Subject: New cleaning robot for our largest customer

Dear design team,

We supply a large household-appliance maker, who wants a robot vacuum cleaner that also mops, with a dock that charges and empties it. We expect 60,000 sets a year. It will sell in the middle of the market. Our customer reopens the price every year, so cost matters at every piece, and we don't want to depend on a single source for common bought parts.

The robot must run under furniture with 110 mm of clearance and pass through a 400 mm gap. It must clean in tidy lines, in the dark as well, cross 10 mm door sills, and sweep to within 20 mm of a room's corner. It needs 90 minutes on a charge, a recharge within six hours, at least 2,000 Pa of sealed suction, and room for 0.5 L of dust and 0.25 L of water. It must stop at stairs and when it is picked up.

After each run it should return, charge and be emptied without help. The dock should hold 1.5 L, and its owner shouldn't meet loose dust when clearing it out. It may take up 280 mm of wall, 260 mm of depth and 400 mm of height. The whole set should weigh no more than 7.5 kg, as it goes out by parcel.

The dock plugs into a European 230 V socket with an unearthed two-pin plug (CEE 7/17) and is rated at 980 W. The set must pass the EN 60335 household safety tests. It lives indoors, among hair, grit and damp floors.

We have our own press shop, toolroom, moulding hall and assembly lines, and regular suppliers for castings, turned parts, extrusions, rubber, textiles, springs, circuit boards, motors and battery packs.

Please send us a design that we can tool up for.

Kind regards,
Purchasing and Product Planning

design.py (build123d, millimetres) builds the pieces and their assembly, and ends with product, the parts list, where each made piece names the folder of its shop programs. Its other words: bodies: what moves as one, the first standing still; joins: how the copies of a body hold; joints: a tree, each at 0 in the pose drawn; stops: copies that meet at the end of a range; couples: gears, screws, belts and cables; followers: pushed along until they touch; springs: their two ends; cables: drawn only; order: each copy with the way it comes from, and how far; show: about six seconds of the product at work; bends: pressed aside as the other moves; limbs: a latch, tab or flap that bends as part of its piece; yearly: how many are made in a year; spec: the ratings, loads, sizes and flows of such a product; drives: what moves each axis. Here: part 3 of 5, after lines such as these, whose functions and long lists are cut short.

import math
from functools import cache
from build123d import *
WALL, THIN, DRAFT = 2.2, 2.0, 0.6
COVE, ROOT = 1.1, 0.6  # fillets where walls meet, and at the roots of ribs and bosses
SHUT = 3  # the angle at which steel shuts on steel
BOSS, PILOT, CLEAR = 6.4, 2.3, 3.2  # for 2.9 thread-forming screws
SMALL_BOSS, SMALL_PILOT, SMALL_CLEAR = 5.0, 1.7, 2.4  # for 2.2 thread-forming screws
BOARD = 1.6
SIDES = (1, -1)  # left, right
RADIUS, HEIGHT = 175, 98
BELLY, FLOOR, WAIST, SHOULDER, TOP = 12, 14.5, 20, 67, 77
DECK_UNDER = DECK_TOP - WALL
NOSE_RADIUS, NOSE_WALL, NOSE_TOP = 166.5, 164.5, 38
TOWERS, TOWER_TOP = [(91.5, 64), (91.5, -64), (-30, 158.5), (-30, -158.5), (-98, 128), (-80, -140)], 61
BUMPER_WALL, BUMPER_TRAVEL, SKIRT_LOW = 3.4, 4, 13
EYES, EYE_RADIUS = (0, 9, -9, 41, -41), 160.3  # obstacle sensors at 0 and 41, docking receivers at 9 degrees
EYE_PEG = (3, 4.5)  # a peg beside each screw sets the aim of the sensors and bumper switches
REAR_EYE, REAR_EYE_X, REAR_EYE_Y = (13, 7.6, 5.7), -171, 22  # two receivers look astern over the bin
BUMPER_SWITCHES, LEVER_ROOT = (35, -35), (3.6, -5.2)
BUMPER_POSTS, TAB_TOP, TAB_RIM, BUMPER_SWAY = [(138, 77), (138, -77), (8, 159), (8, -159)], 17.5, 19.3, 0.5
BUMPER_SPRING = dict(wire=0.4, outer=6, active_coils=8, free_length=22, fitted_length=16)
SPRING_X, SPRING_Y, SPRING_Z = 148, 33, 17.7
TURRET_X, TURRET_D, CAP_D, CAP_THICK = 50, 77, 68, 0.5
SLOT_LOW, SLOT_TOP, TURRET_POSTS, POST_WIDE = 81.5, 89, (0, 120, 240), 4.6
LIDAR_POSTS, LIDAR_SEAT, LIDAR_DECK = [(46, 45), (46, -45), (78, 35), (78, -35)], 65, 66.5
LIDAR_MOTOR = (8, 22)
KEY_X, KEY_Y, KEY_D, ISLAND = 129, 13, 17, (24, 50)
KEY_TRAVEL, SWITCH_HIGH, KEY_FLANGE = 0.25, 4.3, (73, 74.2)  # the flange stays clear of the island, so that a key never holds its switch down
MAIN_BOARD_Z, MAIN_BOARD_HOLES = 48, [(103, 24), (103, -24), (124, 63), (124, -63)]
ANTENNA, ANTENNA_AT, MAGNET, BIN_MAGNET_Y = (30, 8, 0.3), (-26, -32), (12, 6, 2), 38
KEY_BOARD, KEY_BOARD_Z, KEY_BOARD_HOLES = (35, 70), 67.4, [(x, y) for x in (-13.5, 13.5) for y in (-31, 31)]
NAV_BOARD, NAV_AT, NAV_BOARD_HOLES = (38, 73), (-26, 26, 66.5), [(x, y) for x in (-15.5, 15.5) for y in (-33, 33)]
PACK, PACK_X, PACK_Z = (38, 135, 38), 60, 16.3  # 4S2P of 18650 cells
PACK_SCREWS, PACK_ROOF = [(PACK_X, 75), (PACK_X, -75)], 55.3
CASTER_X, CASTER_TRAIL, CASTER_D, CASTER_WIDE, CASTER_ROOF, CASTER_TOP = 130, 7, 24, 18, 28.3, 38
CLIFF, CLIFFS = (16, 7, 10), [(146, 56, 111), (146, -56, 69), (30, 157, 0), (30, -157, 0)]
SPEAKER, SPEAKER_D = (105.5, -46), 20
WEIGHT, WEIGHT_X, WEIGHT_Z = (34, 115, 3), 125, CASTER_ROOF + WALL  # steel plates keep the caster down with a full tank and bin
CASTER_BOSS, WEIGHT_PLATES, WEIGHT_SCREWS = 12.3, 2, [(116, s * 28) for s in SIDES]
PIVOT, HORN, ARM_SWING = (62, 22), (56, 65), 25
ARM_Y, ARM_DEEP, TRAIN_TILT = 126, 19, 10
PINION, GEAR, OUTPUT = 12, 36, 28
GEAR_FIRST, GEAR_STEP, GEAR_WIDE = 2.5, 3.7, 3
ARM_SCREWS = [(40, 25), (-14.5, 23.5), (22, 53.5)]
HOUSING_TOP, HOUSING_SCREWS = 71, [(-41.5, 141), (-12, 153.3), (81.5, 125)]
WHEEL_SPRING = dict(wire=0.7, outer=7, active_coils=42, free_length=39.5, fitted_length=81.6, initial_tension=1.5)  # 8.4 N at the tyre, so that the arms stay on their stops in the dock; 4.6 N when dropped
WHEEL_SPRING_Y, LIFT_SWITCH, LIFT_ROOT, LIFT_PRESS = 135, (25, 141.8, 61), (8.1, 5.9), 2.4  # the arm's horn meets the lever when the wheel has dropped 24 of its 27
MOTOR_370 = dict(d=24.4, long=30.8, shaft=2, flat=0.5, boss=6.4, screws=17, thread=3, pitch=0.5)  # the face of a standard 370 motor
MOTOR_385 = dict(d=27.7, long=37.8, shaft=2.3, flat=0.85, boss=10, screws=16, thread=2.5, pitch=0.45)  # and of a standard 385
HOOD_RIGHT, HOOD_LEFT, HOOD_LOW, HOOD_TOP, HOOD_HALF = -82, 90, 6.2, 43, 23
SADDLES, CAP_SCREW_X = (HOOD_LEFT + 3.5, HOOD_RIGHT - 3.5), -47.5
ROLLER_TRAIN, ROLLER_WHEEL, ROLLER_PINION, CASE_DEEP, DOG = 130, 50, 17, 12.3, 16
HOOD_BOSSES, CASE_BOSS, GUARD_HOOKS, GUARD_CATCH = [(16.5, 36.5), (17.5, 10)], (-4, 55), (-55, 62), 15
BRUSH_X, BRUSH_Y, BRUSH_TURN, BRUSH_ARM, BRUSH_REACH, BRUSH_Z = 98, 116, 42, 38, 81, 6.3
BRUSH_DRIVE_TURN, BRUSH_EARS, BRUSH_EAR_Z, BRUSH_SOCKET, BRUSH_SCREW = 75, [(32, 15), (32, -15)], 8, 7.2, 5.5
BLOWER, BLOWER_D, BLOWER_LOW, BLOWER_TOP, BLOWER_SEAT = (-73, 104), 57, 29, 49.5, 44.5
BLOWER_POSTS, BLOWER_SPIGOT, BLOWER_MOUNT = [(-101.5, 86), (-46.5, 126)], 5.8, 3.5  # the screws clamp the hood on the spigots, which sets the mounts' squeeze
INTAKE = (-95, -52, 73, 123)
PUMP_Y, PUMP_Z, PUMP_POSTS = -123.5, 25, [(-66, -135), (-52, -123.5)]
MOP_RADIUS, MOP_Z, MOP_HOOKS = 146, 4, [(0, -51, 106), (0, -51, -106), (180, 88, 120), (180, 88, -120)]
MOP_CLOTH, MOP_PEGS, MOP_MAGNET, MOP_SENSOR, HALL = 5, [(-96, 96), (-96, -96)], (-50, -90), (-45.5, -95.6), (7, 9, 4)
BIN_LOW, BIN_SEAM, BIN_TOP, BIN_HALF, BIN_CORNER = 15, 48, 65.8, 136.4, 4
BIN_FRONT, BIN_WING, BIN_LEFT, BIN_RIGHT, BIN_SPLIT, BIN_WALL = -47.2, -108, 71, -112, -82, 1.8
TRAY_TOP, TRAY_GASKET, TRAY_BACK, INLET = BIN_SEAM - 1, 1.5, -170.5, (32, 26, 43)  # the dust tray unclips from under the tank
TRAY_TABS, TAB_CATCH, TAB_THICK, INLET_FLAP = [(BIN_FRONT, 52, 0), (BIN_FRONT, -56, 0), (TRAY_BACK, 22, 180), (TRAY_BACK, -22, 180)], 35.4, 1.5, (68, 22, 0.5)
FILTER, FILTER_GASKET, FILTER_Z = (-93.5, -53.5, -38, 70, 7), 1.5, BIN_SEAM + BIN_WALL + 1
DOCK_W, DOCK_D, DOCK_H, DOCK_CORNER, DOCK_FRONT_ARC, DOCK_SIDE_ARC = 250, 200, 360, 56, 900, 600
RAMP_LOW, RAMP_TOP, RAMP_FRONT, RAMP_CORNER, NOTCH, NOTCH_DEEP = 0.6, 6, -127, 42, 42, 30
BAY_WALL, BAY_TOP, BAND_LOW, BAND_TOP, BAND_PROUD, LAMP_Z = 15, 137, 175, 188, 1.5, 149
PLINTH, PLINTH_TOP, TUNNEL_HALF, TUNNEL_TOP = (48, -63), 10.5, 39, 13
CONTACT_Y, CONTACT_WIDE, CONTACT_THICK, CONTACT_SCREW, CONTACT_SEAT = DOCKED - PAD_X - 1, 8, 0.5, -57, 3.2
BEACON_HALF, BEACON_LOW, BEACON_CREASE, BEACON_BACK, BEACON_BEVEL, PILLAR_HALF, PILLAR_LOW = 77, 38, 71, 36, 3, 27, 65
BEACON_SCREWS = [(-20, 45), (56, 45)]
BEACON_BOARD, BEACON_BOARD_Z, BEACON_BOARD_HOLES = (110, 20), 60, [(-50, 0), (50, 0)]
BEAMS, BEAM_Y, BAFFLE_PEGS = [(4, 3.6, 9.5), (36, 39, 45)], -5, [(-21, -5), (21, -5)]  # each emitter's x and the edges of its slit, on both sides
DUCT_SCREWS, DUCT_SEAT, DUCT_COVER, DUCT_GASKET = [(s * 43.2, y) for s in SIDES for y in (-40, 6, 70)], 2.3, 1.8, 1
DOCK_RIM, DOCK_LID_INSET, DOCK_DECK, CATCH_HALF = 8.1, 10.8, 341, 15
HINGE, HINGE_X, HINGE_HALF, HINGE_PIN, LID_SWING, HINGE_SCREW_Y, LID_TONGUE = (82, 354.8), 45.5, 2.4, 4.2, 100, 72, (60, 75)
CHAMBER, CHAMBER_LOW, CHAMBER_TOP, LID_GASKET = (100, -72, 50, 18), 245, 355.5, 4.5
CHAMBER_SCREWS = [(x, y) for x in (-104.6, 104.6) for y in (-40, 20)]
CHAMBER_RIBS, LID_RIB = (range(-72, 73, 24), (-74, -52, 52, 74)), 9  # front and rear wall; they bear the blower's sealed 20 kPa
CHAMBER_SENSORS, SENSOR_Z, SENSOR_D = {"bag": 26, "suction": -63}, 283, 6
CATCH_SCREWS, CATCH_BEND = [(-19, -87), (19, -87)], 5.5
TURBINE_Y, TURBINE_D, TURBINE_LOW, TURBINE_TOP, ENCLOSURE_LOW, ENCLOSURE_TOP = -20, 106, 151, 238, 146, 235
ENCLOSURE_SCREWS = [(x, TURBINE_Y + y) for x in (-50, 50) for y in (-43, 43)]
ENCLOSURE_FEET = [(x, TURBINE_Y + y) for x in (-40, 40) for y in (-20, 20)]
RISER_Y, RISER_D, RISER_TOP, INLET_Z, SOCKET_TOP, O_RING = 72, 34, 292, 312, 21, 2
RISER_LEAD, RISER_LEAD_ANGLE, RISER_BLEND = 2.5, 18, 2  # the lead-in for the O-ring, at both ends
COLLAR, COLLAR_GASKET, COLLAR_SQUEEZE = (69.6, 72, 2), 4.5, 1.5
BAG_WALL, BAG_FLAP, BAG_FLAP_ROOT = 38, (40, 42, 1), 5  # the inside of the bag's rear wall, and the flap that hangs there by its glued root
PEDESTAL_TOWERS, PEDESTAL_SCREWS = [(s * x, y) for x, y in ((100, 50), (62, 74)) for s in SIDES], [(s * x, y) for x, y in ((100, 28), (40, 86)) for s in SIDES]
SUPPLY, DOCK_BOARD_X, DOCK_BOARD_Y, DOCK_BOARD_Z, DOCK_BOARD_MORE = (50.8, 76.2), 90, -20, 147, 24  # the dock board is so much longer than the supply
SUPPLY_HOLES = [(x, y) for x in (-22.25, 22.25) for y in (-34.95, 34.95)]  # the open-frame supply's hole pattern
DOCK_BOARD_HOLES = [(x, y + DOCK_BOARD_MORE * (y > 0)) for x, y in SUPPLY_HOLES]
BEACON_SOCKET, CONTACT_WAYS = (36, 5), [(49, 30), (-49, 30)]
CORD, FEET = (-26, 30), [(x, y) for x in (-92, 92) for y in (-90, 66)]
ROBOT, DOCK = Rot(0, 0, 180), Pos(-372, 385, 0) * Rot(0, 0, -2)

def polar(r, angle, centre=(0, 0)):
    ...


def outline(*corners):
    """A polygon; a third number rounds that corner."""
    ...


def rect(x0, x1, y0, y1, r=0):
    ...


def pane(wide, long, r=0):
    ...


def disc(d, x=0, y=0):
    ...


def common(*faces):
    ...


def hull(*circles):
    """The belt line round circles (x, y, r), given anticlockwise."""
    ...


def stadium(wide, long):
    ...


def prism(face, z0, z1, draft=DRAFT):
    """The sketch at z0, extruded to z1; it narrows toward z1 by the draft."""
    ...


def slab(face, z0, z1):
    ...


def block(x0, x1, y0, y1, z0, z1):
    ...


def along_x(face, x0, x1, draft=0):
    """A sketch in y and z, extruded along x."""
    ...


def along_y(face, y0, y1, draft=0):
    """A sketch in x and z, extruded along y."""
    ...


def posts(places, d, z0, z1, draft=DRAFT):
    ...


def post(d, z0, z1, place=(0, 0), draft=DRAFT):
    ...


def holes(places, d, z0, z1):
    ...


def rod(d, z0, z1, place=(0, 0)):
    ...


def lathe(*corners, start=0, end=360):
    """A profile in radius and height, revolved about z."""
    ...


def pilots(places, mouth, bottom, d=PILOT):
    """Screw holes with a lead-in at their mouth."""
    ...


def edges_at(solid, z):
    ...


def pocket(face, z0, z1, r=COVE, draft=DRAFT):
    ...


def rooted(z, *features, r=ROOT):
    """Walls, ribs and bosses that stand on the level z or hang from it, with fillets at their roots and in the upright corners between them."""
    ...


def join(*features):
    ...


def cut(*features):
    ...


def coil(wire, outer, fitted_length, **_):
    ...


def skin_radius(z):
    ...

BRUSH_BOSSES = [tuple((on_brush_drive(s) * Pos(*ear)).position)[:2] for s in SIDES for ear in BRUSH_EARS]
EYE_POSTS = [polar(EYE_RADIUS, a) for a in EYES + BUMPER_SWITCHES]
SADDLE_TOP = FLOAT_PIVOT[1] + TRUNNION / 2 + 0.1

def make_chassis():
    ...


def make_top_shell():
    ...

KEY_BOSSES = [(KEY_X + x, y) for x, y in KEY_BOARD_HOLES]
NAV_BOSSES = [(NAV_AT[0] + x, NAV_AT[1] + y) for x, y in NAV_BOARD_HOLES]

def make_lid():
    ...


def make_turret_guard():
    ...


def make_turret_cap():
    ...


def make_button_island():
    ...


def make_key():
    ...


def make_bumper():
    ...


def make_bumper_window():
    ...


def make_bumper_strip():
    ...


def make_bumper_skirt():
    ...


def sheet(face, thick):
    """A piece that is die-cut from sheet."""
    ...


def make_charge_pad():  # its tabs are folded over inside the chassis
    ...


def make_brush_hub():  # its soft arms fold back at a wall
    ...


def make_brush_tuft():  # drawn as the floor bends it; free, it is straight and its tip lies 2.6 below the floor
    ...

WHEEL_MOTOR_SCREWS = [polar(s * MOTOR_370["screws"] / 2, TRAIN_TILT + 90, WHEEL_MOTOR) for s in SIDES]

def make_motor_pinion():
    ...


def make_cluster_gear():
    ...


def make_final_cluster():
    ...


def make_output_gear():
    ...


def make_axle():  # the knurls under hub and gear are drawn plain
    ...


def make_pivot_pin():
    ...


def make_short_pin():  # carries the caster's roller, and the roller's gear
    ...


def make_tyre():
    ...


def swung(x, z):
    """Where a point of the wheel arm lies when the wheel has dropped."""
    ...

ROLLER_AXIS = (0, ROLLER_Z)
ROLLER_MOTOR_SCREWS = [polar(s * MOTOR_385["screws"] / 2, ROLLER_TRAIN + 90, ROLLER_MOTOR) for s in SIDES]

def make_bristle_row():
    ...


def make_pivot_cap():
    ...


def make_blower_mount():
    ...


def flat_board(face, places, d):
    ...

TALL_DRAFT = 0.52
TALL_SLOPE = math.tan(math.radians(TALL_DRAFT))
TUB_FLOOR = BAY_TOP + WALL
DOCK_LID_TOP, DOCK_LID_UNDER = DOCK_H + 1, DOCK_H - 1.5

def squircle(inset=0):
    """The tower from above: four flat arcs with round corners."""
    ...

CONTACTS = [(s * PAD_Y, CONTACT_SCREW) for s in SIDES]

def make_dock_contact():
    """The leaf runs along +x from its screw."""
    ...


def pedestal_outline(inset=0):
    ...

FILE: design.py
def bay_wall(z):
    return BAY_WALL + (z - RAMP_TOP) * TALL_SLOPE


def beacon_outline(grow=0, top=BAY_TOP):
    half = BEACON_HALF + grow
    return outline((-half, BEACON_LOW - grow, 11 + grow), (half, BEACON_LOW - grow, 11 + grow), (half + 1, top), (-half - 1, top))


def beacon_pocket():
    """Its edge is bevelled."""
    relief = block(-5.5, 5.5, BAY_WALL - 1, BAY_WALL + 3.5, BEACON_LOW - 0.6, BEACON_LOW)  # room for the stub of the window's gate
    return Plane.XZ * pocket(beacon_outline(0.3, BAY_TOP + 2), 1 - BAY_WALL, -BEACON_BACK) + along_y(beacon_outline(BEACON_BEVEL, BAY_TOP + 6), BAY_WALL - 1, BAY_WALL + 2, 45) + relief


def rear_openings():
    """Exhaust slots and the cord's hole."""
    slots = [along_y(rect(s * 52 - 18, s * 52 + 18, z, z + 2.6, 1.2), 90, 104) for s in SIDES for z in range(60, 111, 7)]
    return slots + [along_y(Pos(*CORD) * common(disc(11.2), pane(12, 10.1)), 95.5, 104)]

def tunnel_notch():
    return along_y(outline((-TUNNEL_HALF - 0.6, RAMP_TOP - 1), (TUNNEL_HALF + 0.6, RAMP_TOP - 1), (TUNNEL_HALF - 1.1, TUNNEL_TOP + 0.2), (1.1 - TUNNEL_HALF, TUNNEL_TOP + 0.2)), BAY_WALL - 1, BAY_WALL + 3)


def beacon_lead():
    """A window that passes the beacon's plug."""
    return along_y(Pos(BEACON_SOCKET[0], BEACON_BOARD_Z + 16) * pane(13, 7, 1.5), BEACON_BACK - 1, BEACON_BACK + 4)


def tower_ways():
    """Through the pedestal's top and the tub's floor: the riser, and the exhaust with the leads."""
    return [disc(RISER_D + 1, 0, RISER_Y)] + [Pos(s * 52, 51) * pane(46, 16, 5) for s in SIDES]


BEACON_BOSSES = [(x, BEACON_BOARD_Z + z) for x, z in BEACON_BOARD_HOLES]


def make_pedestal():
    roof = BAY_TOP - WALL
    with BuildPart() as pedestal:
        join(prism(pedestal_outline(), RAMP_TOP, BAY_TOP, TALL_DRAFT))
        # its inside, round the window's pocket; four towers down to the ramp, and bosses for the tub
        back = along_y(beacon_outline(2.3), BAY_WALL + 1.7, 45) & prism(rect(-100, 100, 0, BEACON_BACK + 2.9), BAY_TOP, 20, TALL_DRAFT)
        room = (prism(pedestal_outline(WALL), RAMP_TOP, roof, TALL_DRAFT) - back).solid()
        front = [edge for edge in room.faces().filter_by(GeomType.PLANE).sort_by(Axis.Y)[0].edges() if abs(edge.center().X) < BEACON_HALF + 4 and edge.center().Z > BEACON_LOW - 3]
        cut(room.fillet(COVE, edges_at(room, roof) + front))
        join(rooted(roof, posts(PEDESTAL_TOWERS, 18, roof, RAMP_TOP, TALL_DRAFT), posts(PEDESTAL_SCREWS, BOSS, roof, roof - 6.5), r=COVE))
        cut(beacon_pocket(), [pocket(disc(14, *p), BAY_TOP, RAMP_TOP + WALL, COVE, TALL_DRAFT) for p in PEDESTAL_TOWERS])
        join(posts(PEDESTAL_TOWERS, BOSS, RAMP_TOP, RAMP_TOP + 8.5), [along_y(disc(BOSS, *p), BEACON_BACK, bay_wall(p[1]) + THIN + 0.5, DRAFT) for p in BEACON_SCREWS],
             [along_y(disc(SMALL_BOSS, *p), BEACON_BACK, BEACON_BACK - 5, DRAFT) for p in BEACON_BOSSES])
        cut(pilots(PEDESTAL_TOWERS, RAMP_TOP, RAMP_TOP + 8.5), pilots(PEDESTAL_SCREWS, BAY_TOP, roof - 6.5), [slab(way, roof, BAY_TOP) for way in tower_ways()],
            [Plane.XZ * h for h in pilots(BEACON_SCREWS, -bay_wall(BEACON_SCREWS[0][1]) - THIN - 0.5, -BEACON_BACK) + pilots(BEACON_BOSSES, 5 - BEACON_BACK, -BEACON_BACK - 1, SMALL_PILOT)],
            rear_openings(), tunnel_notch(), beacon_lead())
    return pedestal.part


WINDOW_FACE = bay_wall(BEACON_SCREWS[0][1]) + 0.5


def make_beacon_window():
    side = [(WINDOW_FACE, BEACON_LOW - 1), (WINDOW_FACE, BEACON_CREASE), (WINDOW_FACE + 7, BAY_TOP + 1)]
    with BuildPart() as window:
        join(along_x(outline(*side, *[(y + THIN, z) for y, z in side[::-1]]), -90, 90) & along_y(beacon_outline(0, BAY_TOP - 0.2), 0, 40))
        cut(block(-PILLAR_HALF, PILLAR_HALF, 0, 40, PILLAR_LOW, BAY_TOP), [along_y(disc(CLEAR, *p), 0, 40) for p in BEACON_SCREWS])
    return window.part


BEACON_FACE = BEACON_BACK - 5 - BOARD


def make_beacon_baffle():  # a cell and a slit for each emitter: the left and right codes overlap by 2 degrees about the centre line
    deep, wall = BEACON_FACE - WINDOW_FACE - THIN - 0.05, 1.3
    across_cell = lambda s, x0, x1, half, r=0: rect(*sorted((s * x0, s * x1)), BEAM_Y - half, BEAM_Y + half, r)
    with BuildPart() as baffle:
        join(prism(Pos(0, BEAM_Y) * pane(94, 9.2, 1), 0, deep))
        cut([pocket(across_cell(s, *cell, 3.3, 0.8), 0, deep - wall, ROOT) for s in SIDES for cell in ((0.6, 11), (12.2, 30), (31.2, 45.7))],
            [slab(across_cell(s, x0, x1, 3), deep - wall - ROOT, deep) for s in SIDES for _, x0, x1 in BEAMS])
        join(posts(BAFFLE_PEGS, 3.4, deep - wall, 0), holes(BAFFLE_PEGS, SMALL_CLEAR - 0.1, -BOARD, 0))
    return baffle.part


def board_notch():
    """Room for the beacon board."""
    return along_y(rect(-30, 30, PILLAR_LOW - 1, BEACON_BOARD_Z + 11), BEACON_BACK, WINDOW_FACE + 3, SHUT)


def make_riser_cover():
    def face(inset, r=0.8):
        return rect(inset + 0.1 - PILLAR_HALF, PILLAR_HALF - 0.1 - inset, PILLAR_LOW + 0.1 + inset, BAY_TOP - 0.2 - inset, r)

    with BuildPart() as cover:
        join(along_y(face(0), BEACON_BACK, WINDOW_FACE - 0.3, DRAFT))
        cut(Plane.XZ * pocket(face(1.8, 1.4), -BEACON_BACK, -WINDOW_FACE - 1.7, 0.9), board_notch())
    return cover.part


def lamp_hole():
    return along_y(disc(3.15, 0, LAMP_Z), -DOCK_D / 2 - 2, -DOCK_D / 2 + 4)


DOCK_BOARD_BOSSES = [(s * DOCK_BOARD_X + x, DOCK_BOARD_Y + y) for s, places in zip(SIDES, (SUPPLY_HOLES, DOCK_BOARD_HOLES)) for x, y in places]


def make_tub():
    with BuildPart() as tub:
        join(prism(squircle(), BAND_LOW, BAY_TOP))
        fillet(tub.edges().group_by(Axis.Z)[0], 1.5)
        join(prism(squircle(0.9), BAND_LOW, BAND_TOP - THIN))
        cut(pocket(squircle(2.4), BAND_TOP - THIN, TUB_FLOOR))
        join(rooted(TUB_FLOOR, posts(DOCK_BOARD_BOSSES, BOSS, TUB_FLOOR, DOCK_BOARD_Z)))
        cut(pilots(DOCK_BOARD_BOSSES, DOCK_BOARD_Z, BAY_TOP + 1.4), holes(PEDESTAL_SCREWS + ENCLOSURE_FEET, CLEAR, BAY_TOP, TUB_FLOOR), [slab(way, BAY_TOP, TUB_FLOOR) for way in tower_ways()], lamp_hole())
    return tub.part


def chamber_outline(grow=0):
    half, front, back, r = CHAMBER
    return rect(-half - grow, half + grow, front - grow, back + grow, r + grow)


HINGE_SCREWS = [(s * HINGE_X, HINGE_SCREW_Y) for s in SIDES]


def make_canister():
    under = DOCK_DECK - WALL
    with BuildPart() as canister:
        join(prism(squircle(), BAND_TOP, DOCK_H, TALL_DRAFT))
        cut(pocket(squircle(DOCK_RIM), DOCK_H, DOCK_DECK, COVE, 1))
        fillet(canister.edges().group_by(Axis.Z)[-1], 1.8)
        join(prism(squircle(-BAND_PROUD), BAND_LOW, BAND_TOP - 1), prism(squircle(0.13 - BAND_PROUD), BAND_TOP - 1, BAND_TOP, 45))
        cut(prism(squircle(0.7), BAND_LOW, BAND_TOP - THIN), prism(squircle(WALL), BAND_TOP - THIN, DOCK_H - WALL, TALL_DRAFT) - prism(squircle(DOCK_RIM - 2), DOCK_H, under, 1))
        # the deck's opening and bosses
        join(posts(CHAMBER_SCREWS + CATCH_SCREWS, BOSS, under, under - 6.5))
        cut(slab(chamber_outline(0.3), under, DOCK_DECK), pilots(CHAMBER_SCREWS + CATCH_SCREWS, DOCK_DECK, under - 6.5), holes(HINGE_SCREWS, CLEAR, under, DOCK_DECK))
    return canister.part


def chamber_wall(z):
    """The inside of the chamber's rear wall."""
    return CHAMBER[2] - THIN - (DOCK_DECK - z) * TALL_SLOPE


def chamber_inlet():
    return along_y(disc(RISER_D + 0.4, 0, INLET_Z), CHAMBER[2] - 3.5, CHAMBER[2] + 2)


def sensor_seats():
    return [along_y(disc(SENSOR_D, x, SENSOR_Z), chamber_wall(SENSOR_Z) - 0.5, CHAMBER[2] + 2) for x in CHAMBER_SENSORS.values()]


COLLAR_BACK, COLLAR_LOW = chamber_wall(INLET_Z) - COLLAR_GASKET + COLLAR_SQUEEZE, INLET_Z - COLLAR[1] / 2


def make_bag_chamber():
    floor, rear, half = CHAMBER_LOW + THIN, chamber_wall(CHAMBER_LOW) + 1.2, COLLAR[0] / 2 + 0.2
    lip = COLLAR_BACK - COLLAR[2] + (COLLAR_LOW - floor) * TALL_SLOPE
    with BuildPart() as chamber:
        join(prism(chamber_outline(), DOCK_DECK, CHAMBER_LOW, TALL_DRAFT), slab(chamber_outline(8), DOCK_DECK, DOCK_DECK + THIN), prism(chamber_outline(0.4), DOCK_DECK + THIN, CHAMBER_TOP),
             posts(ENCLOSURE_SCREWS, BOSS, CHAMBER_LOW, ENCLOSURE_TOP))
        cut(prism(chamber_outline(-THIN + (CHAMBER_TOP - DOCK_DECK) * TALL_SLOPE), CHAMBER_TOP, floor, TALL_DRAFT))
        ribs = [rect(x - 1.35, x + 1.35, *span) for xs, span in zip(CHAMBER_RIBS, ((CHAMBER[1] - 3, CHAMBER[1] + 8.8), (CHAMBER[2] - 9, CHAMBER[2] + 3))) for x in xs]
        join([prism(rib, floor, DOCK_DECK - 6, TALL_DRAFT) & prism(chamber_outline(-1), DOCK_DECK, CHAMBER_LOW, TALL_DRAFT) for rib in ribs])
        # rails and stops for the bag's collar, and ribs under the motor filter
        rail = [(half + 3, rear + 0.6), (half + 3, lip - 3), (half - 5, lip - 3), (half - 5, lip), (half, lip), (half, rear + 0.6)]
        join([prism(outline(*[(s * x, y) for x, y in rail]), floor, INLET_Z + 18, TALL_DRAFT) for s in SIDES], [prism(rect(s * 20 - 1, s * 20 + 1, lip - 1, rear), floor, COLLAR_LOW) for s in SIDES],
             [block(x - 0.8, x + 0.8, TURBINE_Y - 40, TURBINE_Y + 40, floor, floor + 2.5) for x in (-50, -30, 30, 50)],
             prism(Pos(0, TURBINE_Y) * (pane(123, 89, 4) - pane(119.4, 85.4, 2.2)), floor, floor + 7.5))
        cut(holes(CHAMBER_SCREWS, CLEAR, DOCK_DECK, DOCK_DECK + THIN), pilots(ENCLOSURE_SCREWS, ENCLOSURE_TOP, CHAMBER_LOW), chamber_inlet(), sensor_seats(),
            [Pos(x, TURBINE_Y) * slab(stadium(5, 2 * math.sqrt(26**2 - x * x)), CHAMBER_LOW, floor) for x in range(-21, 22, 7)])
    return chamber.part


def make_collar_gasket():  # stretched over the elbow's spout, it seals both the wall and the bag's collar
    return sheet(disc(52) - disc(RISER_D - 0.8), COLLAR_GASKET)


def make_motor_filter():
    return sheet(pane(120, 86, 2.5), 5)


def make_blower_enclosure():
    r, floor = TURBINE_D / 2 + 4, ENCLOSURE_LOW + THIN
    feet, ears = [[(x, y - TURBINE_Y) for x, y in places] for places in (ENCLOSURE_FEET, ENCLOSURE_SCREWS)]
    with BuildPart() as enclosure:
        join(lathe((0, ENCLOSURE_LOW), (r + 1, ENCLOSURE_LOW, 4), (r + THIN, ENCLOSURE_TOP - THIN), (r + 14, ENCLOSURE_TOP - THIN), (r + 14, ENCLOSURE_TOP), (r, ENCLOSURE_TOP), (r - 1, floor, 2),
                   (18.1, floor), (18, floor + 7), (16.1, floor + 7), (16, floor), (0, floor)), posts(feet, BOSS, ENCLOSURE_LOW, TUB_FLOOR))
        cut(pilots(feet, TUB_FLOOR, floor), holes(ears, CLEAR, ENCLOSURE_TOP - THIN, ENCLOSURE_TOP), holes([polar(30, 45 * k) for k in range(8)], 15, ENCLOSURE_LOW, floor))
    return enclosure.part


def make_upper_motor_ring():
    r = TURBINE_D / 2
    with BuildPart() as ring:
        join(lathe((r - 1.1, -12), (r + 3.9, -12), (r + 4.1, 3, 2), (32, 3), (30.6, CHAMBER_LOW - TURBINE_TOP + 0.9), (28.6, CHAMBER_LOW - TURBINE_TOP + 0.9), (27.5, 0), (r - 1.2, 0)))
    return ring.part


def make_lower_motor_ring():
    with BuildPart() as ring:
        join(lathe((6, 0), (16.05, 0), (16.15, 8), (11.7, 8), (11.6, 3), (6, 3)))
    return ring.part


RISER_NOSE = RISER_D / 2 - RISER_LEAD * math.tan(math.radians(RISER_LEAD_ANGLE))


def make_riser():
    r, long = RISER_D / 2, RISER_TOP - TUNNEL_TOP
    with BuildPart() as riser:
        join(lathe((r - THIN, 0), (RISER_NOSE, 0), (r, RISER_LEAD, RISER_BLEND), (r, long - RISER_LEAD, RISER_BLEND), (RISER_NOSE, long), (r - THIN, long)))
    return riser.part


ELBOW_SOCKET, ELBOW_SPOUT = RISER_TOP - INLET_Z, RISER_Y - chamber_wall(INLET_Z) + 2.3


def elbow_bores():
    r, low = RISER_D / 2, ELBOW_SOCKET - 12
    return [leg.solid() for leg in mitred([(0, low), (r + 0.17, low), (r + 0.05, ELBOW_SOCKET), (r - 1.8, ELBOW_SOCKET), (r - 2.2, 20), (0, 20)], [(0, -ELBOW_SPOUT), (r - 2.2 + (20 + ELBOW_SPOUT) * 0.01, -ELBOW_SPOUT), (r - 2.2, 20), (0, 20)])]


def mitred(down, forward):
    """Two revolved legs that meet in a mitre at the origin: one goes down, the other toward -y."""
    below = along_x(outline((-60, -60), (60, -60), (60, 60)), -60, 60)
    return [lathe(*down) & below, (Rot(-90, 0, 0) * lathe(*forward)) - below]


def make_elbow():
    r, low = RISER_D / 2, ELBOW_SOCKET - 12
    with BuildPart() as elbow:
        join(*mitred([(0, low), (r + 2.1, low), (r + 2.1, ELBOW_SOCKET), (r, ELBOW_SOCKET + 2.5), (r, 20), (0, 20)], [(0, -ELBOW_SPOUT), (r, -ELBOW_SPOUT), (r, 20), (0, 20)]))
        cut(elbow_bores())
    return elbow.part


CATCH_FRONT = -DOCK_D / 2 + DOCK_LID_INSET + 1.3
CATCH_LEG, CATCH_UNDER = CATCH_FRONT + 5.6, DOCK_LID_TOP - 1.3  # the leg's back stands just before the barb


def make_dock_lid():
    with BuildPart() as lid:
        join(slab(squircle(DOCK_LID_INSET), DOCK_LID_UNDER, DOCK_LID_TOP))
        fillet(lid.edges().group_by(Axis.Z)[-1], 1.5)
        cut([slab(rect(*sorted((s * LID_TONGUE[0], s * DOCK_W)), LID_TONGUE[1], DOCK_D, 3), DOCK_LID_UNDER, DOCK_LID_TOP) for s in SIDES])  # its shoulders clear the rim as it opens
        # a rib round the gasket, ribs against the suction and across the hinge, and two knuckles with trunnions
        join(slab(chamber_outline(5.6) - chamber_outline(4.2), DOCK_LID_UNDER - 2.8, DOCK_LID_UNDER),
             rooted(DOCK_LID_UNDER, [prism(rect(x - 0.75, x + 0.75, CHAMBER[1] + 5, CHAMBER[2] - 5), DOCK_LID_UNDER, DOCK_LID_UNDER - LID_RIB) for x in range(-80, 81, 20)], r=0.4),
             rooted(DOCK_LID_UNDER, [prism(rect(s * x - 0.75, s * x + 0.75, CHAMBER[2] + 4.6, HINGE[0] + 3), DOCK_LID_UNDER, DOCK_LID_UNDER - 6) for x in (10, 24, 36) for s in SIDES], r=0.4))
        for s in SIDES:
            knuckle = prism(rect(*sorted((s * (HINGE_X - HINGE_HALF - 2.9), s * (HINGE_X - HINGE_HALF - 0.2))), CHAMBER[2] + 4.6, HINGE[0] + 3.4), DOCK_LID_UNDER, HINGE[1] - 3.2)
            join(rooted(DOCK_LID_UNDER, knuckle, r=0.3), along_x(disc(HINGE_PIN, *HINGE), s * (HINGE_X - HINGE_HALF - 1), s * (HINGE_X + HINGE_HALF + 0.3)))
        cut(slab(rect(-CATCH_HALF - 0.6, CATCH_HALF + 0.6, -110, CATCH_LEG + 0.5, 3), DOCK_LID_UNDER, DOCK_LID_TOP), slab(rect(-CATCH_HALF - 0.6, CATCH_HALF + 0.6, -110, CATCH_LEG + 1.9, 3), CATCH_UNDER - 0.1, DOCK_LID_TOP))
    return lid.part


def make_lid_gasket():
    return sheet(chamber_outline(3) - chamber_outline(-4), LID_GASKET)


def hinge_pilot():
    return pilots([(0, HINGE_SCREW_Y)], DOCK_DECK, DOCK_DECK + 8.2)[0]


def make_hinge_block():  # its back stops the open lid
    reach = DOCK_LID_UNDER - HINGE[1]
    back = polar(reach, 90 - LID_SWING, HINGE)
    foot = back[0] - (back[1] - DOCK_DECK) * math.tan(math.radians(LID_SWING - 90))
    with BuildPart() as hinge:
        side = outline((HINGE_SCREW_Y, DOCK_DECK), (foot, DOCK_DECK), back, HINGE, polar(reach - 0.2, 140, HINGE), (HINGE_SCREW_Y, DOCK_DECK + 9)) + disc(2 * reach - 0.3, *HINGE)
        join(along_x(side.faces()[0], -HINGE_HALF, HINGE_HALF), rod(BOSS, DOCK_DECK, DOCK_DECK + 9.5, (0, HINGE_SCREW_Y)))
        cut(along_x(disc(HINGE_PIN + 0.2, *HINGE), -3, 3), hinge_pilot())
    return hinge.part


def make_lid_catch():
    top, foot, barb = DOCK_LID_TOP + 0.5, DOCK_DECK + THIN, CATCH_LEG + 1.6
    with BuildPart() as catch:
        join(slab(rect(-23, 23, CATCH_FRONT - 2.5, CATCH_LEG - 0.2, 2), DOCK_DECK, foot), slab(rect(-CATCH_HALF, CATCH_HALF, CATCH_FRONT, barb, 2.8), CATCH_UNDER, top),
             along_x(outline((CATCH_LEG - 1.7, foot), (CATCH_LEG - 0.2, foot), (CATCH_LEG, CATCH_UNDER), (CATCH_LEG - 1.3, CATCH_UNDER)), -7, 7))
        cut(holes(CATCH_SCREWS, CLEAR, DOCK_DECK, foot), along_x(outline((barb - 1.2, top), (barb + 0.1, top), (barb + 0.1, CATCH_UNDER + 0.1)), -20, 20))
        join(prism(rect(-6, 6, CATCH_FRONT + 3.1, CATCH_FRONT + 4.7, 0.6), top, top + 0.8, 15))  # thumb ridge
    return catch.part


def make_dock_board():
    return flat_board(Pos(0, DOCK_BOARD_MORE / 2) * pane(SUPPLY[0], SUPPLY[1] + DOCK_BOARD_MORE), DOCK_BOARD_HOLES, CLEAR)


def make_beacon_board():
    return flat_board(pane(*BEACON_BOARD), BEACON_BOARD_HOLES + BAFFLE_PEGS, SMALL_CLEAR)


# ---------------------------------------------------------------- bought units


def make_screw(d, long):
    """A pan-head thread-forming screw with a cross recess."""
    r, high = 0.95 * d, 0.83 * d
    with BuildPart() as screw:
        join(lathe((0, -long), (0.1 * d, -long), (d / 2, 0.8 * d - long), (d / 2, 0), (r, 0), (r, 0.55 * high), (0.62 * d, high), (0, high)))
        cut([Rot(0, 0, a) * along_y(outline((-0.5 * d, high), (-0.15 * d, 0.3 * high), (0.15 * d, 0.3 * high), (0.5 * d, high)), -0.11 * d, 0.11 * d) for a in (0, 90)])
    return screw.part


def make_motor_screw(d, head, high):
    with BuildPart() as screw:
        join(lathe((0, -5), (d / 2 - 0.3, -5), (d / 2, -4.7), (d / 2, 0), (head / 2, 0), (head / 2, 0.43 * high), (0.29 * head, high), (0, high)))
    return screw.part


def make_flush_screw():
    """A countersunk thread-forming screw, 2.2 x 6.5; its origin is the top of its head."""
    with BuildPart() as screw:
        join(lathe((0, -6.5), (0.2, -6.5), (1.1, -4.8), (1.1, -1.1), (1.9, -0.3), (1.9, 0), (0, 0)))
        cut([Rot(0, 0, a) * along_y(outline((-1.1, 0), (-0.3, -1.1), (0.3, -1.1), (1.1, 0)), -0.25, 0.25) for a in (0, 90)])
    return screw.part


def make_block(long, wide, high):
    return sheet(pane(long, wide), high)


def make_dowel(d, long):
    with BuildPart() as pin:
        Cylinder(d / 2, long, align=(Align.CENTER, Align.CENTER, Align.MIN))
        chamfer(pin.edges().filter_by(GeomType.CIRCLE), d / 10)
    return pin.part


def make_ring(bore, outer, high):
    return sheet(disc(outer) - disc(bore), high)


def can(d, long, boss, screws, thread, **_):
    """A brushed motor's can behind z = 0, with its boss and two threads."""
    body = lathe((0, 2), (boss / 2, 2), (boss / 2, 0), (d / 2, 0, 0.9), (d / 2, 5.5 - long), (d / 2 - 0.5, 5.5 - long), (d / 2 - 0.5, -long), (5, -long), (5, -long - 2.5), (0, -long - 2.5))
    return body - holes([(s * screws / 2, 0) for s in SIDES], thread, -5, 0)


def make_wheel_motor():
    with BuildPart() as motor:
        join(can(**MOTOR_370), slab(disc(26) - disc(10), -33, -31.8), block(-4, 4, 8.5, 12.5, -37, -33), [block(s * 9 - 0.3, s * 9 + 0.3, -1.2, 1.2, -32, -30) for s in SIDES])  # with its Hall board and plug
        cut(rod(MOTOR_370["shaft"] + 0.04, -40, 3))
    return motor.part


def make_wheel_motor_shaft():
    with BuildPart() as shaft:
        join(rod(MOTOR_370["shaft"], -36.5, 6.2), rod(14, -36.5, -34))  # with its eight-pole magnet
        cut(block(MOTOR_370["flat"], 2, -2, 2, GEAR_FIRST - 0.2, 7))
    return shaft.part


def make_roller_motor():
    with BuildPart() as motor:
        join(can(**MOTOR_385), [block(s * 9.1 - 0.2, s * 9.1 + 0.2, -1.4, 1.4, -42.8, -37) for s in SIDES])
        cut(rod(MOTOR_385["shaft"] + 0.04, -4, 3))
    return motor.part


def make_roller_motor_shaft():
    with BuildPart() as shaft:
        join(rod(MOTOR_385["shaft"], -2.9, 12))
        cut(block(MOTOR_385["flat"], 2, -2, 2, 8, 13))
    return shaft.part


def make_brush_drive():
    with BuildPart() as drive:
        join(slab(hull((0, 0, 11), (24, 0, 13)), 0, 14), rod(12, BELLY - FLOOR, 0), post(24.4, 14, 32, (24, 0), 0), rod(7, 32, 33.5, (24, 0)),
             [slab(hull((x, y, 3.6), (x - 5, y * 0.5, 3.6)), BRUSH_EAR_Z, BRUSH_EAR_Z + THIN) for x, y in BRUSH_EARS])
        cut(holes(BRUSH_EARS, CLEAR, 0, 14), rod(7.2, -3, 10))
    return drive.part


def make_brush_shaft():
    with BuildPart() as shaft:
        join(rod(7.1, BELLY - 0.6, FLOOR + 9.9), slab(pane(5, 5), BRUSH_SOCKET, BELLY - 0.6))
        cut(pilots([(0, 0)], BRUSH_SOCKET, BELLY + 1, SMALL_PILOT))
    return shaft.part


def make_lidar_base():
    ears, motor = [(x - TURRET_X, y) for x, y in LIDAR_POSTS], (LIDAR_MOTOR[0] - TURRET_X, LIDAR_MOTOR[1])
    with BuildPart() as base:
        join(slab(hull((0, 0, 38), (*motor, 13.5)), 59, LIDAR_DECK), rod(24.4, 54, 59, motor), [slab(hull((0.7 * x, 0.7 * y, 7), (x, y, 4.5)), LIDAR_SEAT, LIDAR_DECK) for x, y in ears], block(36, 41, -6, 6, 59, 63))
        cut(holes(ears, CLEAR, 55, 70), rod(30.1, 61, 70))
    return base.part


def make_lidar_head():
    lens = (SLOT_LOW + SLOT_TOP) / 2
    with BuildPart() as head:
        join(lathe((0, 61.1), (15, 61.1), (15, LIDAR_DECK + 0.6), (33, LIDAR_DECK + 0.6), (33, 70), (32, 71), (33, 72), (34.8, 73), (34.8, HEIGHT - 4.5, 2), (0, HEIGHT - 4.5)))
        cut(along_x(disc(5, -11, lens), 28, 40), along_x(disc(6.5, 10, lens), 28, 40))  # laser and line camera
    return head.part


def make_blower():
    x, y = BLOWER
    with BuildPart() as blower:
        join(rod(BLOWER_D, BLOWER_LOW, BLOWER_TOP, BLOWER), rod(32, 18.5, BLOWER_LOW, BLOWER), block(-78, -54, y, 144, BLOWER_LOW, BLOWER_LOW + 16),
             slab(rect(INTAKE[0], INTAKE[1], INTAKE[2], INTAKE[3], 0.5), BLOWER_TOP - THIN, BLOWER_TOP), [slab(hull((*p, 4.4), (*BLOWER, 8)), BLOWER_TOP - THIN, BLOWER_TOP) for p in BLOWER_POSTS])
        cut(rod(BLOWER_D - 3, BLOWER_LOW + 1.5, BLOWER_TOP - THIN, BLOWER), rod(30, BLOWER_TOP - 3, BLOWER_TOP, BLOWER), block(-76.5, -55.5, y, 145, BLOWER_LOW + 1.5, BLOWER_LOW + 14.5),
            rod(3.05, 21, BLOWER_LOW + 2, BLOWER), holes(BLOWER_POSTS, BLOWER_SPIGOT + 0.3, BLOWER_TOP - THIN, BLOWER_TOP))
    return blower.part


def impeller(d, high, eye, shaft, down):
    """A shrouded centrifugal wheel on z = 0, with its shaft."""
    blade = hull((*polar(eye / 2 - 1, 0), 0.5), (*polar(d / 2 - 0.6, 40), 0.5))
    with BuildPart() as wheel:
        join(rod(d, 0, 1.2), rod(shaft, -down, high / 2), slab(disc(d) - disc(eye), high - 1, high), [Rot(0, 0, 40 * k) * slab(blade, 1.2, high - 1) for k in range(9)])
    return wheel.part


def make_blower_impeller():
    return impeller(46, 14, 29, 3, 10.4)


def make_pump():
    with BuildPart() as pump:
        join(along_x(Pos(PUMP_Y, PUMP_Z) * pane(14, 14, 2), -100, -80), along_x(disc(13.6, PUMP_Y, PUMP_Z), -80, -58), along_x(disc(4, PUMP_Y, PUMP_Z), BIN_WING - 5.5, -100), rod(3.6, PUMP_Z, PUMP_Z + 13, (-92, PUMP_Y)),
             [slab(hull((*p, 3.4), (min(p[0], -61), PUMP_Y + 0.01, 3.4)), PUMP_Z - 2, PUMP_Z) for p in PUMP_POSTS])
        cut(holes(PUMP_POSTS, CLEAR, 20, 30), along_x(disc(2, PUMP_Y, PUMP_Z), -120, -91), rod(2, PUMP_Z, PUMP_Z + 14, (-92, PUMP_Y)))
    return pump.part


def make_tank_valve():  # drawn as the pump's spigot holds it open; its slit shuts when the tank is pulled out
    with BuildPart() as valve:
        join(lathe((2.3, 1), (5.4, 1), (5.4, 0), (4.3, 0), (4.3, -1.9), (4.7, -2.3), (2.9, -5), (1.75, -5), (1.75, 0)))
    return valve.part


def make_battery():
    with BuildPart() as pack:
        join(along_y(Pos(0, PACK[2] / 2) * pane(PACK[0], PACK[2], 9.4), -PACK[1] / 2, PACK[1] / 2))
    return pack.part


def make_filter():
    x0, x1, y0, y1, high = FILTER
    with BuildPart() as cassette:
        join(block(x0 + 0.1, x1 - 0.1, y0 + 0.1, y1, 0, high))
        pleats = [(y0 + 3 + 2.04 * k, 1.4 + (high - 2) * (k % 2)) for k in range(51)]
        cut(along_x(outline(*pleats, (pleats[-1][0], high), (pleats[0][0], high)), x0 + 2.5, x1 - 2.5), along_x(outline(*[(y, z - 1) for y, z in pleats], (pleats[-1][0], 0), (pleats[0][0], 0)), x0 + 2.5, x1 - 2.5))
    return cassette.part


def make_cliff_sensor():
    with BuildPart() as sensor:
        join(slab(pane(*CLIFF[:2]), 0, CLIFF[2]), holes([(-3.5, 0), (3.5, 0)], 3.6, -1.5, 0), slab(pane(8, 4), CLIFF[2], CLIFF[2] + 4))
    return sensor.part


def make_infrared_sensor():
    with BuildPart() as sensor:
        join(slab(pane(9, 14, 1), 0, 6), [along_x(disc(3.6, s * 4.4, 3), 4, 5.7) for s in SIDES])
        cut(rod(CLEAR, 0, 6), holes([(EYE_PEG[0], s * EYE_PEG[1]) for s in SIDES], 1.6, 0, 2))
    return sensor.part


def make_rear_receiver():
    """It looks along -x, and hangs under z = 0."""
    long, wide, high = REAR_EYE
    with BuildPart() as receiver:
        join(slab(rect(0, long, -wide / 2, wide / 2, 1), -high, 0), along_x(disc(4, 0, -high / 2), -0.8, 0))
    return receiver.part


def make_chamber_sensor():
    with BuildPart() as sensor:
        join(lathe((0, -THIN - 0.4), (SENSOR_D / 2 - 0.3, -THIN - 0.4), (SENSOR_D / 2 + 0.02, -THIN), (SENSOR_D / 2 + 0.02, 0), (5, 0), (5, 5), (0, 5)))
    return sensor.part


def make_bumper_switch():
    with BuildPart() as switch:
        join(slab(pane(9, 13, 0.5), 0, 6))
        cut(rod(CLEAR, 0, 6), rod(1.6, 0, 6, EYE_PEG), rod(1.5, 1.3, 4.7, LEVER_ROOT), slab(outline(LEVER_ROOT, (3.2, -3), (5, -2), (5, -5.2)), 1.3, 4.7))
    return switch.part


def make_bumper_lever():
    tip = (math.sqrt((skin_radius(NOSE_TOP + 4.6) - BUMPER_WALL - 0.75) ** 2 - 9) - EYE_RADIUS, 3)
    with BuildPart() as lever:
        join(slab(hull((*LEVER_ROOT, 0.15), (*tip, 0.15)), 1.4, 4.6), holes([LEVER_ROOT, tip], 1.4, 1.4, 4.6))
    return lever.part


def make_lift_switch():
    with BuildPart() as switch:
        join(block(3, 9, -2.9, 2.9, -1.6, 7), block(-4, 3, -2.9, 2.9, -1.6, 0))
        cut(rod(SMALL_CLEAR, -2, 0), along_y(disc(1.5, *LIFT_ROOT), -1.7, 1.7), along_y(outline(LIFT_ROOT, (7.7, 4), (9.4, -1.5), (9.4, LIFT_ROOT[1])), -1.7, 1.7))
    return switch.part


def make_lift_lever():  # its tip stands in the way of the arm's horn
    x, z = swung(*HORN)
    heading = math.degrees(math.atan2(z - PIVOT[1], x - PIVOT[0])) + 90
    tip = polar(2.8 - LIFT_PRESS, heading, (x - LIFT_SWITCH[0], z - LIFT_SWITCH[2]))
    with BuildPart() as lever:
        join(along_y(hull((*LIFT_ROOT, 0.15), (*tip, 0.15)), -1.6, 1.6), [along_y(disc(1.4, *p), -1.6, 1.6) for p in (LIFT_ROOT, tip)])
    return lever.part


def make_tact_switch():
    with BuildPart() as body:
        join(slab(pane(6, 6), 0, 3.5), [slab(pane(9, 0.7), 0, 0.3).moved(Pos(0, s * 2.25)) for s in SIDES])
        cut(rod(3.7, 2.45, 4))
    return body.part


def make_tact_button():
    with BuildPart() as button:
        join(rod(3.5, 2.7, SWITCH_HIGH))
    return button.part


def make_speaker():
    with BuildPart() as speaker:
        join(lathe((8.5, 0), (SPEAKER_D / 2, 0), (SPEAKER_D / 2, 2.6), (5.5, 2.9), (5.5, 5), (0, 5), (0, 1.2), (8.5, 1)))
    return speaker.part


def make_turbine():
    r, fan = TURBINE_D / 2, TURBINE_TOP - 28
    with BuildPart() as turbine:
        join(lathe((0, TURBINE_LOW), (11.9, TURBINE_LOW), (11.9, TURBINE_LOW + 8), (35, TURBINE_LOW + 12, 4), (35, fan - 6), (r, fan), (r, TURBINE_TOP, 3), (0, TURBINE_TOP)),
             along_x(Pos(0, TURBINE_LOW + 22) * pane(12, 12), -44, 44))  # with its brush holders
        cut(rod(TURBINE_D - 3, fan + 1.5, TURBINE_TOP - 1.5), rod(38, TURBINE_TOP - 2, TURBINE_TOP), rod(8.05, TURBINE_LOW + 4, fan + 2), rod(39, TURBINE_LOW + 15, fan - 7), holes([polar(43, 45 * k + 22.5) for k in range(8)], 11, fan - 10, fan + 2))
    return turbine.part


def make_turbine_rotor():
    down = TURBINE_TOP - 14.5 - TURBINE_LOW - 4.1
    with BuildPart() as rotor:
        join(impeller(92, 12, 37, 8, down), rod(38, 22 - down, 46 - down), rod(23, 12 - down, 22 - down))  # with armature and commutator
    return rotor.part


def make_power_supply():
    with BuildPart() as supply:
        join(slab(pane(*SUPPLY), 0, BOARD), slab(pane(22, 20, 1), BOARD, 22), holes([(-10, 21), (12, -20), (2, -20)], 9, BOARD, 20), block(-6, 6, 30, 37, BOARD, 11), block(-6, 6, -37, -30, BOARD, 11), block(17, 19, -12, 12, BOARD, 25))
        cut(holes(SUPPLY_HOLES, CLEAR, 0, BOARD))
    return supply.part


def make_bag():
    low = CHAMBER_LOW + THIN + 7.5
    with BuildPart() as bag:
        join(slab(rect(-95, 95, -62, 39, 20), low, 349))
        fillet(bag.edges().group_by(Axis.Z)[0] + bag.edges().group_by(Axis.Z)[-1], 12)
        join(along_y(disc(44, 0, INLET_Z), 37, COLLAR_BACK - 1), along_y(Pos(0, INLET_Z) * pane(*COLLAR[:2], 4), COLLAR_BACK - COLLAR[2], COLLAR_BACK))  # neck and card collar
        room = slab(rect(-94, 94, -61, BAG_WALL, 19), low + 1, 348)
        cut(room.fillet(11, room.edges().group_by(Axis.Z)[0] + room.edges().group_by(Axis.Z)[-1]), along_y(disc(32, 0, INLET_Z), 30, 60))
        # the flap inside the hole is drawn as the air lifts it; it falls shut when the air stops
        (wide, long, thick), top = BAG_FLAP, INLET_Z + 22
        bend = top - BAG_FLAP_ROOT
        tip = polar(long - BAG_FLAP_ROOT, 200, (BAG_WALL, bend))
        join(along_x(outline((BAG_WALL + 0.5, top), (BAG_WALL + 0.5, bend), (BAG_WALL, bend), tip, polar(thick, 110, tip), (BAG_WALL - thick, bend + 0.7 * thick), (BAG_WALL - thick, top)), -wide / 2, wide / 2))
    return bag.part


def make_o_ring():
    with BuildPart() as ring:
        Torus((RISER_D + O_RING) / 2, O_RING / 2)
    return ring.part


def make_foot():
    with BuildPart() as foot:
        join(lathe((0, 0), (4, 0), (3.35, -2.2), (0, -2.2)))
    return foot.part


def make_lamp():
    with BuildPart() as lamp:
        join(lathe((0, 0), (1.9, 0), (1.9, 1), (1.5, 1), (1.5, 5.16, 1.4), (0, 5.16)), block(-1.5, 1.5, -0.25, 0.25, -4, 0))
    return lamp.part

def make_strain_relief():
    with BuildPart() as bushing:
        join(lathe((3, -9), (4.6, -9), (6, -2.5), (5.45, -2.5), (5.45, 0), (3, 0)) & block(-8, 8, -4.9, 4.9, -10, 0), slab(common(disc(14.1), pane(15, 12.4)) - disc(6), 0, 6))
    return bushing.part


def make_mains_plug():
    with BuildPart() as plug:
        join(lathe((0, 0), (18.4, 0), (18.4, 17.5), (19.25, 17.5), (19.25, 21.5), (9, 38), (6, 38), (4.4, 62), (0, 62)), holes([(-9.5, 0), (9.5, 0)], 4.8, -19, 0))
        cut([block(-3.75, 3.75, *sorted((s * 7, s * 20)), 0, 17.5) for s in SIDES])
    return plug.part


# ---------------------------------------------------------------- where everything stands

UP, DOWN, AHEAD, ASTERN, LEFT, RIGHT = (0, 0, 1), (0, 0, -1), (1, 0, 0), (-1, 0, 0), (0, 1, 0), (0, -1, 0)
HANDS = {1: "left", -1: "right"}


def facing(x, y, z, way):
    return Location(Plane((x, y, z), z_dir=way))


def across(place, y, side, turn=0):
    """At (x, z) and y, with its own z along the robot's y toward that side."""
    return Location(Plane((place[0], y, place[1]), x_dir=(math.cos(math.radians(turn)), 0, math.sin(math.radians(turn))), z_dir=(0, side, 0)))


def on_arm(side, place, depth, turn=0):
    return across(place, side * (ARM_Y + depth), side, turn)


def in_case(place, depth, turn=0, side=-1):
    return across(place, HOOD_RIGHT - depth, side, turn)


def meshing(turn, teeth, mate, line):
    """The turn of a gear of mate teeth that lies along line from a gear at turn."""
    return line + 180 + 180 / mate - (turn - line) * teeth / mate


TRAIN_TURNS = [meshing(0, OUTPUT, PINION, TRAIN_TILT)]
for _ in range(3):
    TRAIN_TURNS.insert(0, meshing(TRAIN_TURNS[0], GEAR, PINION, TRAIN_TILT))
ROLLER_CLUSTER_TURN = meshing(0, OUTPUT, ROLLER_PINION, ROLLER_TRAIN)
ROLLER_PINION_TURN = meshing(ROLLER_CLUSTER_TURN, ROLLER_WHEEL, PINION, ROLLER_TRAIN)
ON_ROLLER = across(ROLLER_AXIS, 0, 1)
ON_BRUSHES = [Pos(BRUSH_X, s * BRUSH_Y) * Rot(0, 0, BRUSH_TURN if s > 0 else 70) for s in SIDES]
ON_BUMPER_SWITCHES = [Rot(0, 0, a) * Pos(EYE_RADIUS, 0, NOSE_TOP + 3) * Rot(90 + 90 * s, 0, 0) * Pos(0, 0, -3) for a, s in zip(BUMPER_SWITCHES, SIDES)]
CASTER_AXLE = (CASTER_X - CASTER_TRAIL, CASTER_D / 2)
CORD_Y = math.sqrt((DOCK_FRONT_ARC + 0.6 - (CORD[1] - RAMP_TOP) * TALL_SLOPE) ** 2 - CORD[0] ** 2) + DOCK_D / 2 - DOCK_FRONT_ARC
ON_INLET_FLAP = Pos(BIN_FRONT - BIN_WALL - INLET_FLAP[2] - 0.01, 0, BIN_SEAM - TRAY_GASKET - 0.2) * Rot(0, DRAFT, 0) * Plane.YZ.location
SENSOR_Y = chamber_wall(SENSOR_Z) + THIN + 0.05
PLUG_AT = (30, 160, 19.25)


def from_above(frame, places, z):
    return [frame * Pos(*p[:2], z) for p in places]


def from_below(frame, places, z):
    return [frame * facing(*p[:2], z, DOWN) for p in places]


SCREWS = {
    "Screw": {
        "shell": from_below(ROBOT, TOWERS, TOWER_TOP - WALL),
        "housing": from_below(ROBOT, [(x, s * y) for s in SIDES for x, y in HOUSING_SCREWS], BELLY),
        "brush drive": from_above(ROBOT, BRUSH_BOSSES, FLOOR + BRUSH_EAR_Z + THIN),
        "pivot cap": from_above(ROBOT, [(CAP_SCREW_X, y) for y in SADDLES], SADDLE_TOP + 2.4),
        "pump": from_above(ROBOT, PUMP_POSTS, PUMP_Z),
        "blower": from_above(ROBOT, BLOWER_POSTS, BLOWER_TOP + THIN),
        "caster": from_above(ROBOT, [(CASTER_X, 0)], CASTER_TOP + 1),
        "main board": from_above(ROBOT, MAIN_BOARD_HOLES, MAIN_BOARD_Z + BOARD),
        "lidar": from_above(ROBOT, LIDAR_POSTS, LIDAR_DECK + THIN),
        "battery": from_below(ROBOT, PACK_SCREWS, PACK_Z - THIN),
        "gear case": [ROBOT * in_case(p, CASE_DEEP + THIN) for p in HOOD_BOSSES + [CASE_BOSS]],
        "chamber": from_above(DOCK, CHAMBER_SCREWS, DOCK_DECK + THIN),
        "catch": from_above(DOCK, CATCH_SCREWS, DOCK_DECK + THIN),
        "hinge": from_below(DOCK, HINGE_SCREWS, DOCK_DECK - WALL),
        "enclosure": from_below(DOCK, ENCLOSURE_SCREWS, ENCLOSURE_TOP - THIN),
        "tub": from_below(DOCK, ENCLOSURE_FEET, BAY_TOP),
        "dock boards": from_above(DOCK, DOCK_BOARD_BOSSES, DOCK_BOARD_Z + BOARD),
        "pedestal": from_above(DOCK, PEDESTAL_SCREWS, TUB_FLOOR),
        "ramp": from_below(DOCK, PEDESTAL_TOWERS, RAMP_TOP - WALL),
        "window": [DOCK * facing(x, WINDOW_FACE, z, RIGHT) for x, z in BEACON_SCREWS],
    },
    "Long screw": {
        "sensor": from_above(ROBOT, EYE_POSTS, NOSE_TOP + 6),
        "weight": from_above(ROBOT, WEIGHT_SCREWS, WEIGHT_Z + WEIGHT_PLATES * WEIGHT[2]),
    },
    "Small screw": {
        **{f"{HANDS[s]} arm": [ROBOT * on_arm(s, p, ARM_DEEP + THIN) for p in ARM_SCREWS] for s in SIDES},
        **{f"{HANDS[s]} switch": from_below(ROBOT, [(LIFT_SWITCH[0], s * LIFT_SWITCH[1])], LIFT_SWITCH[2] - 1.6) for s in SIDES},
        "shell boards": from_below(ROBOT, KEY_BOSSES, KEY_BOARD_Z - BOARD) + from_below(ROBOT, NAV_BOSSES, NAV_AT[2] - BOARD),
        **{f"{HANDS[s]} brush": from_below(ROBOT, [(BRUSH_X, s * BRUSH_Y)], BRUSH_SCREW) for s in SIDES},
        "bumper": from_above(ROBOT, BUMPER_POSTS, TAB_RIM + 1),
        "beacon": [DOCK * facing(x, BEACON_FACE, z, RIGHT) for x, z in BEACON_BOSSES],
        "contact": from_below(DOCK, CONTACTS, CONTACT_SEAT - CONTACT_THICK),
    },
    "Flush screw": {
        "duct": from_below(DOCK, DUCT_SCREWS, DUCT_SEAT - DUCT_COVER),
    },
    "Wheel motor screw": {f"{HANDS[s]} motor": [ROBOT * on_arm(s, p, THIN) for p in WHEEL_MOTOR_SCREWS] for s in SIDES},
    "Motor screw": {
        "roller motor": [ROBOT * in_case(p, THIN) for p in ROLLER_MOTOR_SCREWS],
    },
}


def screw_places(kind):
    return [place for places in SCREWS[kind].values() for place in places]


def screws(*roles):
    """The names of the screws that do those jobs."""
    return [f"{kind}-{k}" for kind, jobs in SCREWS.items() for k, role in enumerate((r for r, places in jobs.items() for _ in places), 1) if role in roles]


if __name__ == "__main__":
    screw, long_screw, small_screw, motor_screw, short_pin = make_screw(2.9, 9.5), make_screw(2.9, 13), make_screw(2.2, 6.5), make_motor_screw(2.5, 5, 2.1), make_short_pin()
    flush_screw, wheel_motor_screw, magnet, receiver = make_flush_screw(), make_motor_screw(3, 5.6, 2.4), make_block(*MAGNET), make_rear_receiver()
    pinion, cluster_gear, final_cluster, output_gear, axle, tyre = make_motor_pinion(), make_cluster_gear(), make_final_cluster(), make_output_gear(), make_axle(), make_tyre()
    wheel_motor, wheel_shaft, gear_pin, pivot_pin, bush = make_wheel_motor(), make_wheel_motor_shaft(), make_dowel(2, 20), make_pivot_pin(), make_ring(6.03, 10, 10)
    wheel_spring, bumper_spring = coil(**WHEEL_SPRING), coil(**BUMPER_SPRING)
    lift_switch, lift_lever, bumper_switch, bumper_lever = make_lift_switch(), make_lift_lever(), make_bumper_switch(), make_bumper_lever()
    brush_drive, brush_shaft, brush_hub, tuft, bristles = make_brush_drive(), make_brush_shaft(), make_brush_hub(), make_brush_tuft(), make_bristle_row()
    key, tact_switch, tact_button, pad, cliff, eye = make_key(), make_tact_switch(), make_tact_button(), make_charge_pad(), make_cliff_sensor(), make_infrared_sensor()
    pivot_cap, blower_mount, washer, contact, hinge_block, foot = make_pivot_cap(), make_blower_mount(), make_ring(3.2, 9, 0.8), make_dock_contact(), make_hinge_block(), make_foot()
    assembly = Compound(children=[
        ROBOT * make_chassis(),  # Chassis-1
        ROBOT * make_top_shell(),  # Top shell-1
        ROBOT * make_lid(),  # Lid-1
        ROBOT * Pos(TURRET_X, 0) * make_turret_guard(),  # Turret guard-1
        ROBOT * Pos(TURRET_X, 0, HEIGHT - CAP_THICK) * make_turret_cap(),  # Turret cap-1
        ROBOT * Pos(TURRET_X, 0) * make_lidar_base(),  # Lidar base-1
        ROBOT * Pos(TURRET_X, 0) * Rot(0, 0, 58) * make_lidar_head(),  # Lidar head-1
        ROBOT * Pos(KEY_X, 0) * make_button_island(),  # Button island-1
        *[ROBOT * Pos(KEY_X, s * KEY_Y) * key for s in SIDES],  # Key
        *[ROBOT * Pos(KEY_X, s * KEY_Y, KEY_BOARD_Z) * tact_switch for s in SIDES],  # Key switch
        *[ROBOT * Pos(KEY_X, s * KEY_Y, KEY_BOARD_Z) * tact_button for s in SIDES],  # Key switch button
        ROBOT * make_bumper(),  # Bumper-1
        ROBOT * make_bumper_window(),  # Bumper window-1
        ROBOT * make_bumper_strip(),  # Bumper strip-1
        ROBOT * make_bumper_skirt(),  # Bumper skirt-1
        *[ROBOT * facing(SPRING_X, s * SPRING_Y, SPRING_Z, AHEAD) * bumper_spring for s in SIDES],  # Bumper spring
        *[place * washer for place in from_above(ROBOT, BUMPER_POSTS, TAB_RIM + 0.2)],  # Bumper washer
        *[ROBOT * place * bumper_switch for place in ON_BUMPER_SWITCHES],  # Bumper switch
        *[ROBOT * place * bumper_lever for place in ON_BUMPER_SWITCHES],  # Bumper switch lever
        *[ROBOT * Rot(0, 0, a) * Pos(EYE_RADIUS, 0, NOSE_TOP) * eye for a in EYES],  # Infrared sensor
        *[ROBOT * Pos(REAR_EYE_X, s * REAR_EYE_Y, DECK_UNDER) * receiver for s in SIDES],  # Rear receiver
        ROBOT * Pos(*ANTENNA_AT, DECK_UNDER - ANTENNA[2]) * make_block(*ANTENNA),  # Antenna-1
        ROBOT * Pos(*MOP_SENSOR, FLOOR) * make_block(*HALL),  # Mop sensor-1
        ROBOT * Pos(*MOP_MAGNET, MOP_Z + THIN) * magnet,  # Magnet-1
        ROBOT * Pos(FILTER[1] + 1.95, BIN_MAGNET_Y, BIN_SEAM + BIN_WALL + MAGNET[0] / 2) * Rot(0, 90, 0) * magnet,  # Magnet-2
